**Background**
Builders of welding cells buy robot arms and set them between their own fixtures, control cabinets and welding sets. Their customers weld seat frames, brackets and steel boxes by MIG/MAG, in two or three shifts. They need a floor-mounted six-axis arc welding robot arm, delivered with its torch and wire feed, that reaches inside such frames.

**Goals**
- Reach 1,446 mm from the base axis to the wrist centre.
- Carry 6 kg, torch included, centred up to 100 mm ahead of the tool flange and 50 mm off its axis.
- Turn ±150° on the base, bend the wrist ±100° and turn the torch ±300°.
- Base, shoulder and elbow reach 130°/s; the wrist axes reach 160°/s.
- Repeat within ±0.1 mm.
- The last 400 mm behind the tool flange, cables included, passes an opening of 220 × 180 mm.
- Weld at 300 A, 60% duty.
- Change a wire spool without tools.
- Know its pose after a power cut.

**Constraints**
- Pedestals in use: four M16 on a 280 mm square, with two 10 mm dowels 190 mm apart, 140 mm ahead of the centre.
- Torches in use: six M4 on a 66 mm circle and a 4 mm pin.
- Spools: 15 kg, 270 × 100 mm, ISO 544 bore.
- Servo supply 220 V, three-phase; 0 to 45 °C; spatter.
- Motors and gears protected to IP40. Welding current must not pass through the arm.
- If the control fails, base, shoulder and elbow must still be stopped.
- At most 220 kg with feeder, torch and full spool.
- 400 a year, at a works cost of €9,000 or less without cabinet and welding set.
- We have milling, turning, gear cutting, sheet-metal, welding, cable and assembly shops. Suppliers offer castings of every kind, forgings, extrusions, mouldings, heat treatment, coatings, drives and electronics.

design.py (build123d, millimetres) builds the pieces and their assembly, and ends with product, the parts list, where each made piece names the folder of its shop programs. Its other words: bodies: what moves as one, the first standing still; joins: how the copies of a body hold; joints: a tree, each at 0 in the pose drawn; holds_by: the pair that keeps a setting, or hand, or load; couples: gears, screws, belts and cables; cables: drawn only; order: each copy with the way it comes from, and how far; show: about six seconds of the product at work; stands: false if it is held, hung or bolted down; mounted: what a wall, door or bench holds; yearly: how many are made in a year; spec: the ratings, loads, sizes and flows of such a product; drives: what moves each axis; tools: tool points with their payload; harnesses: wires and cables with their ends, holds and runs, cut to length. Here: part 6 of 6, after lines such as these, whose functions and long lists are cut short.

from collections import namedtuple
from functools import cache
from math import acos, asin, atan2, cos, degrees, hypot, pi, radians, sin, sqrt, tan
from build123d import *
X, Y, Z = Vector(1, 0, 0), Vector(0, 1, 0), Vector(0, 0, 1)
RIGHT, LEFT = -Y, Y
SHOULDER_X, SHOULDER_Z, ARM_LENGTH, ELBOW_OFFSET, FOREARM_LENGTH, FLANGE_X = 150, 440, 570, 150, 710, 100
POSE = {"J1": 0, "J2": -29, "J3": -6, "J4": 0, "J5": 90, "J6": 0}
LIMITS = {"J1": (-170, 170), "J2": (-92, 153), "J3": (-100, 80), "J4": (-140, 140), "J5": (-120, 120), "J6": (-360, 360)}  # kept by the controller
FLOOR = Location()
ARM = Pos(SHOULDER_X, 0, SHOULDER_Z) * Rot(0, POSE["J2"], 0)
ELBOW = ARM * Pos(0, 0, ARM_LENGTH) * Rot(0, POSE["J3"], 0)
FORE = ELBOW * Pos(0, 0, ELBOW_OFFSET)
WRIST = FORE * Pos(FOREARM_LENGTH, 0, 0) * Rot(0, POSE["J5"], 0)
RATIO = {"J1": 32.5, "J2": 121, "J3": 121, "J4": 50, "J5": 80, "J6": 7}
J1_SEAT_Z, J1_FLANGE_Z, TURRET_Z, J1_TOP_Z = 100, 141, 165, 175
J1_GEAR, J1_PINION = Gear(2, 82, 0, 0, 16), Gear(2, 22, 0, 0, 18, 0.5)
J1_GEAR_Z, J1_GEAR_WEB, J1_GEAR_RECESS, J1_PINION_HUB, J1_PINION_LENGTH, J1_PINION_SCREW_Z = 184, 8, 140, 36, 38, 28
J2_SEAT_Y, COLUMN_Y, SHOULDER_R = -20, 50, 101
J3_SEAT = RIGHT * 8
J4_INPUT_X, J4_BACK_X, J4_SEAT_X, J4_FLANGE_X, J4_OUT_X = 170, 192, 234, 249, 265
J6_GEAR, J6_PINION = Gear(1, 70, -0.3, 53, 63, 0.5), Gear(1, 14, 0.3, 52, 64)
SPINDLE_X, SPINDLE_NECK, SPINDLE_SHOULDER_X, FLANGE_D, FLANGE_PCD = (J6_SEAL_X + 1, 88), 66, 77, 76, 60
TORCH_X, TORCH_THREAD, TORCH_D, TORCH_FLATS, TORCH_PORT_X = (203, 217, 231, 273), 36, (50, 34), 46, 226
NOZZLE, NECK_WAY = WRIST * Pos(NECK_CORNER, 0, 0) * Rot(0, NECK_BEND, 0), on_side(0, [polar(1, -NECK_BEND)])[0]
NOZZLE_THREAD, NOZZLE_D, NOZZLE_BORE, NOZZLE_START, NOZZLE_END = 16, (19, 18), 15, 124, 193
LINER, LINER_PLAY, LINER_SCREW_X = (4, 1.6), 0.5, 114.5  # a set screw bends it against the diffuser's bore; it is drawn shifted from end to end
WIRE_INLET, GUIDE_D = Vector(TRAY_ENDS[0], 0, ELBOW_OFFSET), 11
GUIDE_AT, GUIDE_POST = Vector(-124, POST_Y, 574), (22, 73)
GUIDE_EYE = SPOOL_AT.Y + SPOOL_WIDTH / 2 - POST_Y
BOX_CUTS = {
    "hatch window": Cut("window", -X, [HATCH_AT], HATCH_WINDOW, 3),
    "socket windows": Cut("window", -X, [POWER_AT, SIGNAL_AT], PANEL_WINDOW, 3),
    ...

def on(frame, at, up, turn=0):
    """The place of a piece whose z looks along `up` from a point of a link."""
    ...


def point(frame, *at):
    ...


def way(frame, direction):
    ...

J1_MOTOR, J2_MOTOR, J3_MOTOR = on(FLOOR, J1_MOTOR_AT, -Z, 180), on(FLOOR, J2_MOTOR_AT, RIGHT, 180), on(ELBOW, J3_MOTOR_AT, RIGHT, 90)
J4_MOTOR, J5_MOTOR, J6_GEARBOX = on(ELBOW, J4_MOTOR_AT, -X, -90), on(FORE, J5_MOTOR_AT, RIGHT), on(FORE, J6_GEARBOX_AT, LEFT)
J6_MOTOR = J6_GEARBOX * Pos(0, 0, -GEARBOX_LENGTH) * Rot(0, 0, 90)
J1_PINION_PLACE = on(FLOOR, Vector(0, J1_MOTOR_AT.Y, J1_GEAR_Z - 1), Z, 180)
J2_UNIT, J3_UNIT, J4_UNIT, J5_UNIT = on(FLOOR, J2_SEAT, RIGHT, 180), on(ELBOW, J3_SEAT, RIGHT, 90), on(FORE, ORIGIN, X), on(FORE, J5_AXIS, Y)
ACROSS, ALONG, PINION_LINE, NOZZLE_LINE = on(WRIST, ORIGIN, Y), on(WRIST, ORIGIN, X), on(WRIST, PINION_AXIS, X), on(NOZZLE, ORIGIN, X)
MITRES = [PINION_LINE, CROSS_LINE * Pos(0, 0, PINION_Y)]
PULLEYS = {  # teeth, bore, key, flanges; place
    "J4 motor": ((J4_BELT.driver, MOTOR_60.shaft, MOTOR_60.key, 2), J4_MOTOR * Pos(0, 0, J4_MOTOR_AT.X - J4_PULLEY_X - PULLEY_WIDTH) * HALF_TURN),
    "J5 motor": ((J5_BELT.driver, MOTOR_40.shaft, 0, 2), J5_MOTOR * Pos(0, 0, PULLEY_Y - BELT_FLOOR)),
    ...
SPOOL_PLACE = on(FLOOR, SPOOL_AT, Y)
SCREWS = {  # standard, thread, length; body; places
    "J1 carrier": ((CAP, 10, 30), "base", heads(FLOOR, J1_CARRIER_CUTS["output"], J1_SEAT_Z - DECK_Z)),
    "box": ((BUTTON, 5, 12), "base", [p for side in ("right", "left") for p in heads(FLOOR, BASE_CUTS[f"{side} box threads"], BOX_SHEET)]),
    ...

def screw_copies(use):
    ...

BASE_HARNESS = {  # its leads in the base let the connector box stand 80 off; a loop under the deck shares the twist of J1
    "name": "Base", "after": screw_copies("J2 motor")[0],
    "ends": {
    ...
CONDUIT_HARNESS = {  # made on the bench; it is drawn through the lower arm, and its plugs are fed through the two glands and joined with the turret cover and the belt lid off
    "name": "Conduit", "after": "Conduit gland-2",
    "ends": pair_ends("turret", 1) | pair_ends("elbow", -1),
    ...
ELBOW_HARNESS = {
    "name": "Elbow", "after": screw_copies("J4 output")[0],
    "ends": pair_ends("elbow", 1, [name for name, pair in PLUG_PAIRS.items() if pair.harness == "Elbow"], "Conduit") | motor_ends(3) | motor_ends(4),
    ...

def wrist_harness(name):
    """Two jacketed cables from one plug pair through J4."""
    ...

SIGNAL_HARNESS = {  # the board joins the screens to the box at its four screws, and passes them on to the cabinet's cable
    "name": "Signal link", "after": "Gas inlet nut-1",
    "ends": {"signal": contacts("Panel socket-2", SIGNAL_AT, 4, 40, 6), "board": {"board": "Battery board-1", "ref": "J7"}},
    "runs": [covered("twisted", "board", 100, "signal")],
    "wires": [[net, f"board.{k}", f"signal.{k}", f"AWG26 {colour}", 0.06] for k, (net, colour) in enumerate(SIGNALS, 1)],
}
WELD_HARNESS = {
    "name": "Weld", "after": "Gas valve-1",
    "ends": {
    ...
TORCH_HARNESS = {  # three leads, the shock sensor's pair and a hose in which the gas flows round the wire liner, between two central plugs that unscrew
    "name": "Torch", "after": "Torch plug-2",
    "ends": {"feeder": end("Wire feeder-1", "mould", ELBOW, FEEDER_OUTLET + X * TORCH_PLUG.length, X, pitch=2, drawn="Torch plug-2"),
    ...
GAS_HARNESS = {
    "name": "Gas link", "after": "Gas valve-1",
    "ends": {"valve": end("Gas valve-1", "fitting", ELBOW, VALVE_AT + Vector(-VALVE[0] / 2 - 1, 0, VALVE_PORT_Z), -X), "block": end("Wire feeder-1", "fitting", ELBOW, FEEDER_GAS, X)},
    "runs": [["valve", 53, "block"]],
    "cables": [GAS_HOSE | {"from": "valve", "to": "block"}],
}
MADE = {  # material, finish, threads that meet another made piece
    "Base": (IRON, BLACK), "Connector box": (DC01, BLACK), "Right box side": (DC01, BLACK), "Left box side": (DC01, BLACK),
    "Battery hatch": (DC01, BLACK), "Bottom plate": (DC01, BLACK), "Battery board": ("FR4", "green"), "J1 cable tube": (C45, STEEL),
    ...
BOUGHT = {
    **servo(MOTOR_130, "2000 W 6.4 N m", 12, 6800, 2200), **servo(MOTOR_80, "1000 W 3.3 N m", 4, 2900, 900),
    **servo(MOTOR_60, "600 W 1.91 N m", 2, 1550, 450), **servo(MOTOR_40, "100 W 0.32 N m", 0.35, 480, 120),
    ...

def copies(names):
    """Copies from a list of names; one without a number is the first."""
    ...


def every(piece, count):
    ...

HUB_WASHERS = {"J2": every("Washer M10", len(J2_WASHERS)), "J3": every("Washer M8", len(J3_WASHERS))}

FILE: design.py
BODIES = {
    "base": "Base",
    "turret": "Turret, Turret cover, Gland plate, Hose gland, Conduit gland, Lead gland, Grease nipple, Grease nipple-2, Zero block, J1 reducer case, J1 O-ring, J1 lip seal, Motor 80, "
              "Motor 80 O-ring, Motor 130, Motor 130 O-ring, J2 reducer case, J2 O-ring, Spool post, Spool spindle, Circlip, Drag ring, Drag washer, Drag spring, Washer M12, Drag nut, Cover seat, Spool cover, Cover knob, Guide post",
    "lower arm": "Lower arm, Stop buffer-2, Buffer pin-2, J3 buffer, J3 buffer pin, J2 reducer carrier, J3 reducer carrier, Centring ring, Centring ring-2, Hub O-ring, Hub O-ring-2, Conduit clip, Conduit clip-2, Hose band, Hose band-2, Hose band-3, "
                 + ", ".join(HUB_WASHERS.values()),
    "elbow": "Elbow housing, Elbow cover, Belt lid, Lid bush, Elbow comb, Hose band-4, Conduit gland-2, Lead gland-2, Grease nipple-3, J3 reducer case, J3 O-ring, Motor 80-2, Motor 80 O-ring-2, Motor 60, "
             "J4 tension plate, J4 belt, J4 reducer case, Feeder stand, Feeder tray, Guide coupling, Feeder hood, Wire feeder, Torch plug-2, Gas valve, Stop sleeve, Stop sleeve-2",
    "forearm": "Forearm, Stop pin, J4 buffer, Right cover, Left cover, Forearm comb, Motor guard, Torch tube, Tube bush, J4 flexspline, J4 cable tube, Motor 40, Motor 40-2, J5 tension plate, J6 tension plate, J5 belt, J6 belt, J5 reducer case, "
               "J6 gearbox case, J5 bearing outer ring",
    "wrist": "Wrist body, J5 flexspline, Trunnion, J5 bearing inner ring, End cap, J6 lip seal, J6 bearing outer ring, Retainer, Eccentric sleeve, Sleeve shim, Bearing cup, Trunnion shim, "
             "Arresting pin, Power swivel, Torch plug, " + every("Shaft bearing outer ring", 4),
    "flange": "Spindle gear, J6 bearing inner ring, Tool flange, Tool pin, Torch insulator, Shock sensor, Sensor bush, Sensor core, Torch body, Neck plug, Neck O-ring, Neck bush, Neck nut, "
              "Torch neck, Neck sleeve, Neck liner, Neck collar, Diffuser, Contact tip, Nozzle insulator, Gas nozzle",
    "spool": "Spool hub, Wire spool, Hand nut",
    "centre gear": "Centre gear, J1 reducer input",
    "J1 rotor": "Rotor 80, J1 pinion",
    "J2 rotor": "Rotor 130, J2 reducer input",
    "J3 rotor": "Rotor 80-2, J3 reducer input",
    "J4 input": "J4 wave generator, J4 pulley",
    "J4 rotor": "Rotor 60, J4 motor pulley",
    "J5 input": "J5 wave generator, J5 pulley",
    "J5 rotor": "Rotor 40, J5 motor pulley",
    "pinion shaft": "Pinion shaft, Bearing spacer, Mitre gear, Mitre pin, Shaft bearing inner ring, Shaft bearing inner ring-2",
    "cross shaft": "Cross shaft, Mitre gear-2, Mitre pin-2, Pulley key, J6 pulley, Shaft bearing inner ring-3, Shaft bearing inner ring-4",
    "gearbox shaft": "J6 gearbox shaft, J6 motor pulley",
    "J6 rotor": "Rotor 40-2, J6 gearbox sun",
}
SPACERS, CLINCH_NUTS = ([f"{piece}-{k + 1}" for k in range(len(BOX_CUTS[holes].at))] for piece, holes in (("Board spacer", "spacer holes"), ("Clinch nut", "nut holes")))
PRESSED = [
    "J1 cable tube, Base", "J1 lip seal, Turret", "J4 cable tube, Forearm", "J5 bearing inner ring, Trunnion", "End cap, Wrist body",
    "J6 lip seal, Wrist body", "J6 bearing inner ring, Spindle gear", "Stop pin, Forearm", "Tool pin, Tool flange",
    "Buffer pin, Base", "Arresting pin, Wrist body", "Buffer pin-2, Lower arm", "J3 buffer pin, Lower arm",
    "Stop buffer, Buffer pin", "Stop buffer-2, Buffer pin-2", "J3 buffer, J3 buffer pin", "J4 buffer, Stop pin",
    "Mitre pin, Pinion shaft", "Mitre pin, Mitre gear", "Mitre pin-2, Cross shaft", "Mitre pin-2, Mitre gear-2",
    "Earth nut, Left box side", *(f"{copy}, Connector box" for copy in (*SPACERS, *CLINCH_NUTS)),  # they clinch the sheet into their undercut
    *(f"Shaft bearing inner ring-{k}, {shaft}" for k, shaft in ((1, "Pinion shaft"), (2, "Pinion shaft"), (4, "Cross shaft"))),
    *(f"Shaft bearing outer ring-{k}, {seat}" for k, seat in enumerate(("Eccentric sleeve", "Eccentric sleeve", "Bearing cup", "Trunnion"), 1)),
]


def put(names, frame=None, direction=None, travel=60):
    return [{"put": copies(names), **({"from": way(frame, direction), "travel": travel} if frame else {})}]


def guided(names, frame, *moves):
    """A step with several straight moves, from its place outward."""
    return [{"put": copies(names), "path": [point(frame, move) - frame.position for move in moves]}]


def screw(*uses):
    """A step for each direction from which these screws go in."""
    moves = {}
    for use in uses:
        size, _, places = SCREWS[use]
        for copy, place in zip(screw_copies(use), places):
            moves.setdefault((use, tuple(round(v, 6) + 0 for v in way(place, Z)), size[2] + 2), []).append(copy)
    return [{"put": names, "from": direction, "travel": travel} for (_, direction, travel), names in moves.items()]


def threaded_on(names, tube):
    return [{"put": [copy], "along": copies(tube)[0]} for copy in copies(names)]


def laid_on(name, how="wound"):  # a belt is hooked over the motor's pulley and slid onto the other while the motor's plate is slack
    return [{"put": copies(name), "in_place": how}]


def bench(name, *moves):
    return [{"group": name, "steps": sum(moves, [])}]


def bearing(name, k=1):
    return f"{name} bearing inner ring-{k}, {name} bearing outer ring-{k}"


ORDER = [
    bench("J1 reducer", put("J1 reducer case, J1 reducer carrier, J1 reducer input"), put("J1 O-ring", FLOOR, Z), put("Centre gear", FLOOR, Z), screw("centre gear")),
    bench("turret", put("Turret"), put("J1 lip seal", FLOOR, -Z, 80), put("@J1 reducer", FLOOR, -Z), screw("J1 case")),
    bench("J1 motor", put("Motor 80, Rotor 80"), put("J1 pinion", FLOOR, -Z), screw("J1 pinion")),
    bench("J2 reducer", put("J2 reducer case, J2 reducer carrier, J2 reducer input"), put("J2 O-ring", FLOOR, LEFT)),
    bench("J3 reducer", put("J3 reducer case, J3 reducer carrier, J3 reducer input"), put("J3 O-ring", FLOOR, LEFT)),
    bench("J4 reducer", put("J4 reducer case, J4 flexspline, J4 wave generator"), put("J4 pulley", FORE, -X), screw("J4 pulley")),
    bench("J4 motor", put("Motor 60, Rotor 60"), put("J4 tension plate", FORE, -X), screw("J4 motor"), put("J4 motor pulley", FORE, -X), screw("J4 motor pulley")),
    bench("elbow", put("Elbow housing"), put("Grease nipple-3", FLOOR, LEFT), put("@J3 reducer", FLOOR, RIGHT), screw("J3 case"),
          put("Motor 80 O-ring-2", FLOOR, LEFT), put("Motor 80-2, Rotor 80-2", FLOOR, LEFT, 90), screw("J3 motor"),
          put("@J4 reducer", FORE, X, 140), put("Stop sleeve, Stop sleeve-2", FORE, X), screw("J4 case", "J4 stops"), put("@J4 motor", FORE, X, 140), laid_on("J4 belt"), screw("J4 plate"),
          put("Elbow comb", FORE, -X), screw("elbow comb")),
    bench("lower arm", put("Lower arm"), put("Buffer pin-2, J3 buffer pin", FLOOR, LEFT), put("Stop buffer-2, J3 buffer, Centring ring, Centring ring-2, Hub O-ring, Hub O-ring-2", FLOOR, LEFT)),
    bench("forearm", put("Forearm"), put("J4 cable tube, Stop pin", FORE, -X), put("J4 buffer", FORE, -X), put("Forearm comb", FORE, X, 340), screw("forearm comb")),
    bench("guard", put("Torch tube"), put("Motor guard", FORE, X, 90), put("Tube bush", FORE, X)),
    bench("pinion shaft", put("Pinion shaft"), *(put(name, WRIST, -X) for name in (bearing("Shaft", 2), "Bearing spacer", "Eccentric sleeve", bearing("Shaft"), "Mitre gear")), put("Mitre pin", MITRES[0], X)),
    bench("spindle", put("Spindle gear"), put(bearing("J6"), WRIST, X), put("Tool flange", WRIST, X), screw("flange"), put("Tool pin", WRIST, X)),
    bench("wrist", put("Wrist body"), put("Arresting pin", FLOOR, RIGHT), put("J6 lip seal", WRIST, X), put("@spindle", WRIST, X), put("Retainer", WRIST, X), screw("retainer", "J6 grease")),
    bench("bearing cup", put("Bearing cup"), put(bearing("Shaft", 3), FLOOR, LEFT)),
    bench("cross shaft", put("Cross shaft"), put(bearing("Shaft", 4), FLOOR, RIGHT), put("Mitre gear-2", FLOOR, RIGHT), put("Mitre pin-2", MITRES[1], X), put("Pulley key", MITRES[1], -X)),
    bench("trunnion", put("Trunnion"), put(bearing("J5"), FLOOR, RIGHT), put("Trunnion shim", FLOOR, RIGHT), put("@cross shaft", FLOOR, RIGHT)),
    bench("J5 motor", put("Motor 40, Rotor 40"), put("J5 tension plate", FLOOR, RIGHT), screw("J5 motor"), put("J5 motor pulley", FLOOR, RIGHT), screw("J5 motor pulley")),
    bench("J6 motor", put("J6 gearbox case, J6 gearbox sun, J6 gearbox shaft"), put("Motor 40-2, Rotor 40-2", FLOOR, RIGHT), screw("J6 motor"), put("J6 tension plate", FLOOR, LEFT),
          screw("J6 gearbox"), put("J6 motor pulley", FLOOR, LEFT), screw("J6 motor pulley")),
    bench("sensor", put("Shock sensor, Sensor bush, Sensor core, Power swivel"), put("Torch plug", WRIST, -X, 130)),  # the torch cable is plugged in on the bench and drawn back through the wrist
    bench("neck", put("Torch neck"), put("Neck plug", WRIST, -X), threaded_on("Neck bush, Neck sleeve", "Torch neck"), threaded_on("Neck nut", "Neck sleeve"), put("Neck O-ring", WRIST, -X), laid_on("Neck liner", "threaded"),
          *(put(name, NOZZLE, X, 90) for name in ("Neck collar", "Diffuser", "Contact tip")), screw("liner"), put("Nozzle insulator", NOZZLE, X, 110), put("Gas nozzle", NOZZLE, X, 90)),
    bench("drag washer", put("Drag washer"), put("Drag ring", FLOOR, RIGHT)),
    bench("spool holder", put("Spool post"), put("Spool spindle, Guide post", FLOOR, LEFT), screw("spool spindle", "guide post", "wire guide"),
          *(put(name, FLOOR, LEFT, 150) for name in ("Spool hub", "Circlip", "@drag washer", "Drag spring", "Washer M12", "Drag nut")), screw("drive pin")),
    bench("spool cover", put("Spool cover"), put("Cover seat", FLOOR, RIGHT, 100)),
    bench("connector box", put("Connector box"), put("Right box side", FLOOR, RIGHT), put("Left box side", FLOOR, LEFT),
          put(", ".join(SPACERS), FLOOR, -Z), put(", ".join(CLINCH_NUTS), FLOOR, X, 100), put("Earth nut", FLOOR, LEFT), put("Earth stud-2", FLOOR, RIGHT),
          put("Battery board", FLOOR, X, 100), screw("board"), put("Panel socket, Panel socket-2, Weld socket, Feeder socket, Gas inlet", FLOOR, -X), screw("sockets"), put("Socket nut, Socket nut-2, Gas inlet nut", FLOOR, X, 100)),
    put("Base"), put("J1 cable tube, Buffer pin", FLOOR, Z, 90), put("Stop buffer, Carrier O-ring", FLOOR, Z, 140), put("@turret", FLOOR, Z, 140), screw("J1 carrier", "J1 drain"), put("Earth stud", FLOOR, -Z, 70),
    put("Grease nipple, Grease nipple-2", FLOOR, LEFT), put("Conduit gland", FLOOR, X, 20), put("Zero block, Gland plate", FLOOR, RIGHT), screw("zero block", "gland plate"),
    put("Hose gland", FLOOR, RIGHT), put("Motor 80 O-ring", FLOOR, Z), put("@J1 motor", FLOOR, Z), screw("J1 motor"), put("@J2 reducer", FLOOR, RIGHT), screw("J2 case"),
    put("Motor 130 O-ring", FLOOR, LEFT), put("Motor 130, Rotor 130", FLOOR, LEFT, 100), screw("J2 motor"),
    put("@lower arm", FLOOR, RIGHT), put(HUB_WASHERS["J2"], FLOOR, RIGHT), screw("J2 carrier"),
    put("@elbow", FLOOR, LEFT), put(HUB_WASHERS["J3"], FLOOR, RIGHT), screw("J3 carrier", "hub drains"),
    put("@forearm", FORE, X, 150), put(", ".join(screw_copies("J4 output")), FORE, X, 520),
    put("@J6 motor", FLOOR, LEFT, 160), screw("J6 plate"), guided("@J5 motor", FORE, RIGHT * 24, X * -10, RIGHT * 100), screw("J5 plate"),  # the plates stay slack until the belts are on
    put("@guard", FORE, X, 700), screw("guard"), put("@wrist", FORE, X, 130),
    put("J5 reducer case, J5 flexspline, J5 wave generator", FLOOR, RIGHT), screw("J5 case", "J5 output"),  # the driver passes through the left ear, which is still empty
    put("@bearing cup", FLOOR, LEFT), *(put(name, WRIST, -X, 130) for name in ("Sleeve shim", "@pinion shaft", "End cap")), screw("sleeve"), put("@trunnion", FLOOR, LEFT), screw("trunnion"),
    put("J5 pulley", FLOOR, RIGHT), put("J6 pulley", FLOOR, LEFT), screw("J5 pulley", "J6 pulley"),
    laid_on("J6 belt"), laid_on("J5 belt"), put("Elbow cover", FLOOR, RIGHT), screw("elbow cover"), put("Conduit gland-2", FLOOR, RIGHT),
    put("Lead gland, Lead gland-2", FLOOR, LEFT), put("Conduit clip, Conduit clip-2", FLOOR, RIGHT), screw("conduit clips"),
    put("Belt lid", FORE, -X, 10), screw("lid"), put("Lid bush", FORE, -X), screw("lid bush"), put("Feeder stand", FORE, Z), put("Feeder tray", FORE, Z), screw("stand"), put("Guide coupling", FORE, -X),
    put("Wire feeder, Gas valve", FORE, Z, 140), screw("feeder", "valve"), put("@spool holder", FLOOR, -X, 200), screw("post"),
    put("Hose band, Hose band-2, Hose band-3", FLOOR, RIGHT), put("Hose band-4", FORE, -X, 30), screw("bands", "lid band"),
    put("Torch insulator", WRIST, X), screw("insulator"), put("@sensor", WRIST, X, 130), screw("sensor"), guided("Torch plug-2", FORE, X * 15, Z * 150), put("Torch body", WRIST, X), screw("torch port"), put("@neck", WRIST, X, 180),
    put("@connector box", FLOOR, -X), screw("box"), put("Battery hatch", FLOOR, -X), screw("hatch"),
    put("Hose band-5, Hose band-6", FLOOR, -Z, 70), screw("trunk bands"), put("Bottom plate", FLOOR, -Z), screw("bottom plate"),
    put("Turret cover, Right cover", FLOOR, RIGHT), put("Left cover", FLOOR, LEFT), put("Feeder hood", FORE, Z, 140), screw("turret cover", "right cover", "left cover", "hood"),
    *(put(name, FLOOR, LEFT, 140) for name in ("Wire spool", "Hand nut", "@spool cover", "Cover knob")),
]


def hinge(name, parent, child, place):
    limits = {"range": [limit - POSE[name] for limit in LIMITS[name]]} if name in LIMITS else {}
    return {"name": name, "type": "hinge", "on": parent, "moves": child, "at": place.position, "axis": way(place, Z), **limits}


def couple(follows, driver, between, **how):
    return {"follows": follows, "drive": driver, "between": copies(between), **how}


def drive(joint, motor, rated, peak, speed, **more):
    return {"joint": joint, "by": copies(f"Motor {motor}, Rotor {motor}"), "rated": rated, "peak": peak, "speed": speed, "brake": True, **more}


GAS_FLOW = {"of": "argon", "bar": 0.5, "in": point(WRIST, TORCH_X[0] + 4, LINER[0] / 2 + 1, 0), "out": point(NOZZLE, NOZZLE_END - 1, 0, 0), "bore": 1.5}  # round the liner
SHAFTS = [("centre gear", "turret", Pos(0, 0, J1_GEAR_Z)), ("J1 rotor", "turret", J1_PINION_PLACE), ("J2 rotor", "turret", J2_MOTOR), ("J3 rotor", "elbow", J3_MOTOR),
          ("J4 input", "elbow", J4_UNIT * Pos(0, 0, J4_BACK_X)), ("J4 rotor", "elbow", J4_MOTOR), ("J5 input", "forearm", PULLEYS["J5"][1]), ("J5 rotor", "forearm", J5_MOTOR),
          ("pinion shaft", "wrist", MITRES[0]), ("cross shaft", "wrist", MITRES[1]), ("gearbox shaft", "forearm", J6_GEARBOX), ("J6 rotor", "forearm", J6_MOTOR)]

product = {
    "name": "Six-axis arc welding robot arm",
    "yearly": 400,
    "pieces": {name: {"folder": name.lower().replace(" ", "_"), **dict(zip(("material", "finish", "threads"), words))} for name, words in MADE.items()} | BOUGHT,
    "bodies": {body: copies(names) + [copy for use in SCREWS if SCREWS[use][1] == body for copy in screw_copies(use)] for body, names in BODIES.items()},
    "joins": [
        *([*copies(pair), "press"] for pair in PRESSED),
        ["J6 gearbox sun-1", "Rotor 40-2", "clamp"],
        *([f"{side} box side-1", "Connector box-1", "weld"] for side in ("Right", "Left")),  # TIG along all three edges, ground flush
        ["Drag ring-1", "Drag washer-1", "glue"],
        ["Cover seat-1", "Spool cover-1", "glue"],
        ["Bearing cup-1", "Wrist body-1", "glue"],  # retaining compound
        ["J5 bearing outer ring-1", "Forearm-1", "glue"],  # retaining compound, once the trunnion's shim is chosen
        ["Torch tube-1", "Motor guard-1", "weld"],  # TIG in a jig, each half of the seam from its open side
        ["Tube bush-1", "Torch tube-1", "glue"],
        ["Neck plug-1", "Torch neck-1", "solder"],  # hard silver solder, by torch, in a jig that sets the keyway to the bend
    ],
    "joints": [  # just past their ranges J1 to J4 meet a buffer; J5 and J6 are limited by the controller
        hinge("J1", "base", "turret", Pos(0, 0, J1_FLANGE_Z)),
        hinge("J2", "turret", "lower arm", on(ARM, Y * J2_SEAT_Y, Y)),
        hinge("J3", "lower arm", "elbow", on(ELBOW, J3_SEAT, Y)),
        hinge("J4", "elbow", "forearm", J4_UNIT * Pos(0, 0, J4_FLANGE_X)),
        hinge("J5", "forearm", "wrist", ACROSS),
        hinge("J6", "wrist", "flange", ALONG * Pos(0, 0, SPINDLE_X[1])),
        *(hinge(body, parent, body, place) for body, parent, place in SHAFTS),
        hinge("spool", "turret", "spool", SPOOL_PLACE) | {"holds_by": copies("Drag ring, Spool hub")},
    ],
    "couples": [
        couple("centre gear", "J1", "J1 reducer input, J1 reducer carrier", ratio=-RATIO["J1"], unit=True),
        couple("J1 rotor", "centre gear", "J1 pinion, Centre gear", ratio=-J1_GEAR.teeth / J1_PINION.teeth),
        couple("J2 rotor", "J2", "J2 reducer input, J2 reducer carrier", ratio=-RATIO["J2"], unit=True),
        couple("J3 rotor", "J3", "J3 reducer input, J3 reducer carrier", ratio=RATIO["J3"], unit=True),
        couple("J4 input", "J4", "J4 wave generator, J4 flexspline", ratio=-RATIO["J4"], unit=True),
        couple("J4 rotor", "J4 input", "J4 motor pulley, J4 pulley", belt="J4 belt-1"),
        couple("J5 input", "J5", "J5 wave generator, J5 flexspline", ratio=RATIO["J5"], unit=True),
        couple("J5 rotor", "J5 input", "J5 motor pulley, J5 pulley", belt="J5 belt-1"),
        couple("pinion shaft", "J6", "Pinion shaft, Spindle gear", ratio=-J6_GEAR.teeth / J6_PINION.teeth),
        couple("cross shaft", "pinion shaft", "Mitre gear-2, Mitre gear", ratio=-1),  # J5 rolls these gears on each other too, which the J6 motor makes up for
        couple("gearbox shaft", "cross shaft", "J6 motor pulley, J6 pulley", belt="J6 belt-1"),
        couple("J6 rotor", "gearbox shaft", "J6 gearbox sun, J6 gearbox shaft", ratio=RATIO["J6"], unit=True),
    ],
    "drives": [  # at top speed the J4 motor runs 2% over its rated 3000 rpm
        drive("J1", "80-1", 318, 950, 149), drive("J2", "130-1", 615, 1800, 149), drive("J3", "80-2", 286, 750, 149),
        drive("J4", "60-1", 40, 110, 229), drive("J5", "40-1", 22, 43, 180), drive("J6", "40-2", 12, 22, 270, **{"with": "J5"}),
    ],
    "tools": [{"on": "Tool flange-1", "at": point(WRIST, FLANGE_X, 0, 0), "payload_kg": 6}],
    # The wire guide is 1.4 m of stiff PA12 conduit 11 x 5, which stands in a free bow between its ends; these are 1.2 m apart at most. The wire in it is left out
    "cables": [{"d": GUIDE_D, "finish": "black plastic", "through": [
        ["turret", GUIDE_AT + Vector(GUIDE_POST[0] / 2, GUIDE_EYE, 0), -X],
        ["turret", [-320, 315, 500], [-0.75, 0.4, -0.55]],
        ["turret", [-545, 425, 385], [-0.95, 0.2, -0.1]],
        ["turret", [-735, 410, 450], [-0.6, -0.4, 0.7]],
        ["turret", [-765, 300, 615], [0.25, -0.6, 0.75]],
        ["elbow", [-630, 120, 775], [0.65, -0.65, 0.4]],
        ["elbow", point(ELBOW, WIRE_INLET - X * 4), way(ELBOW, X)],
    ]}],
    "harnesses": [BASE_HARNESS, ELBOW_HARNESS, wrist_harness("wrist power"), wrist_harness("wrist encoders"), CONDUIT_HARNESS, SIGNAL_HARNESS, WELD_HARNESS, TORCH_HARNESS, GAS_HARNESS],
    "order": sum(ORDER, []),
    "show": [
        {"move": {"J1": -35, "J2": 55, "J3": 12, "J5": -30}, "seconds": 1.4},
        {"move": {"J1": -25, "J2": 66, "J3": 22, "J4": 25, "J5": -45, "J6": -60}, "seconds": 0.8},
        {"move": {"J1": 25, "J2": 66, "J3": 22, "J4": -25, "J5": -45, "J6": 60}, "seconds": 2.4, "steady": True},
        {"move": {"J1": 35, "J2": 35, "J3": 5, "J4": -70, "J5": -125, "J6": 180}, "seconds": 1.2},
        {"move": {"J1": 0, "J2": 0, "J3": 0, "J4": 0, "J5": 0, "J6": 0}, "seconds": 1.2},
    ],
    "stands": False,
    "mounted": ["Base-1"],
    "spec": {
        "grams": 193000,  # an arm of 170 kg with feeder 6, torch 2 and spool 15
        "ip": 40,  # of motors and gear rooms; the hood's vents, the cable bores and the drains are open
        "volts": 220, "watts": 2500, "celsius": [0, 45], "flows": [GAS_FLOW],
    },
}
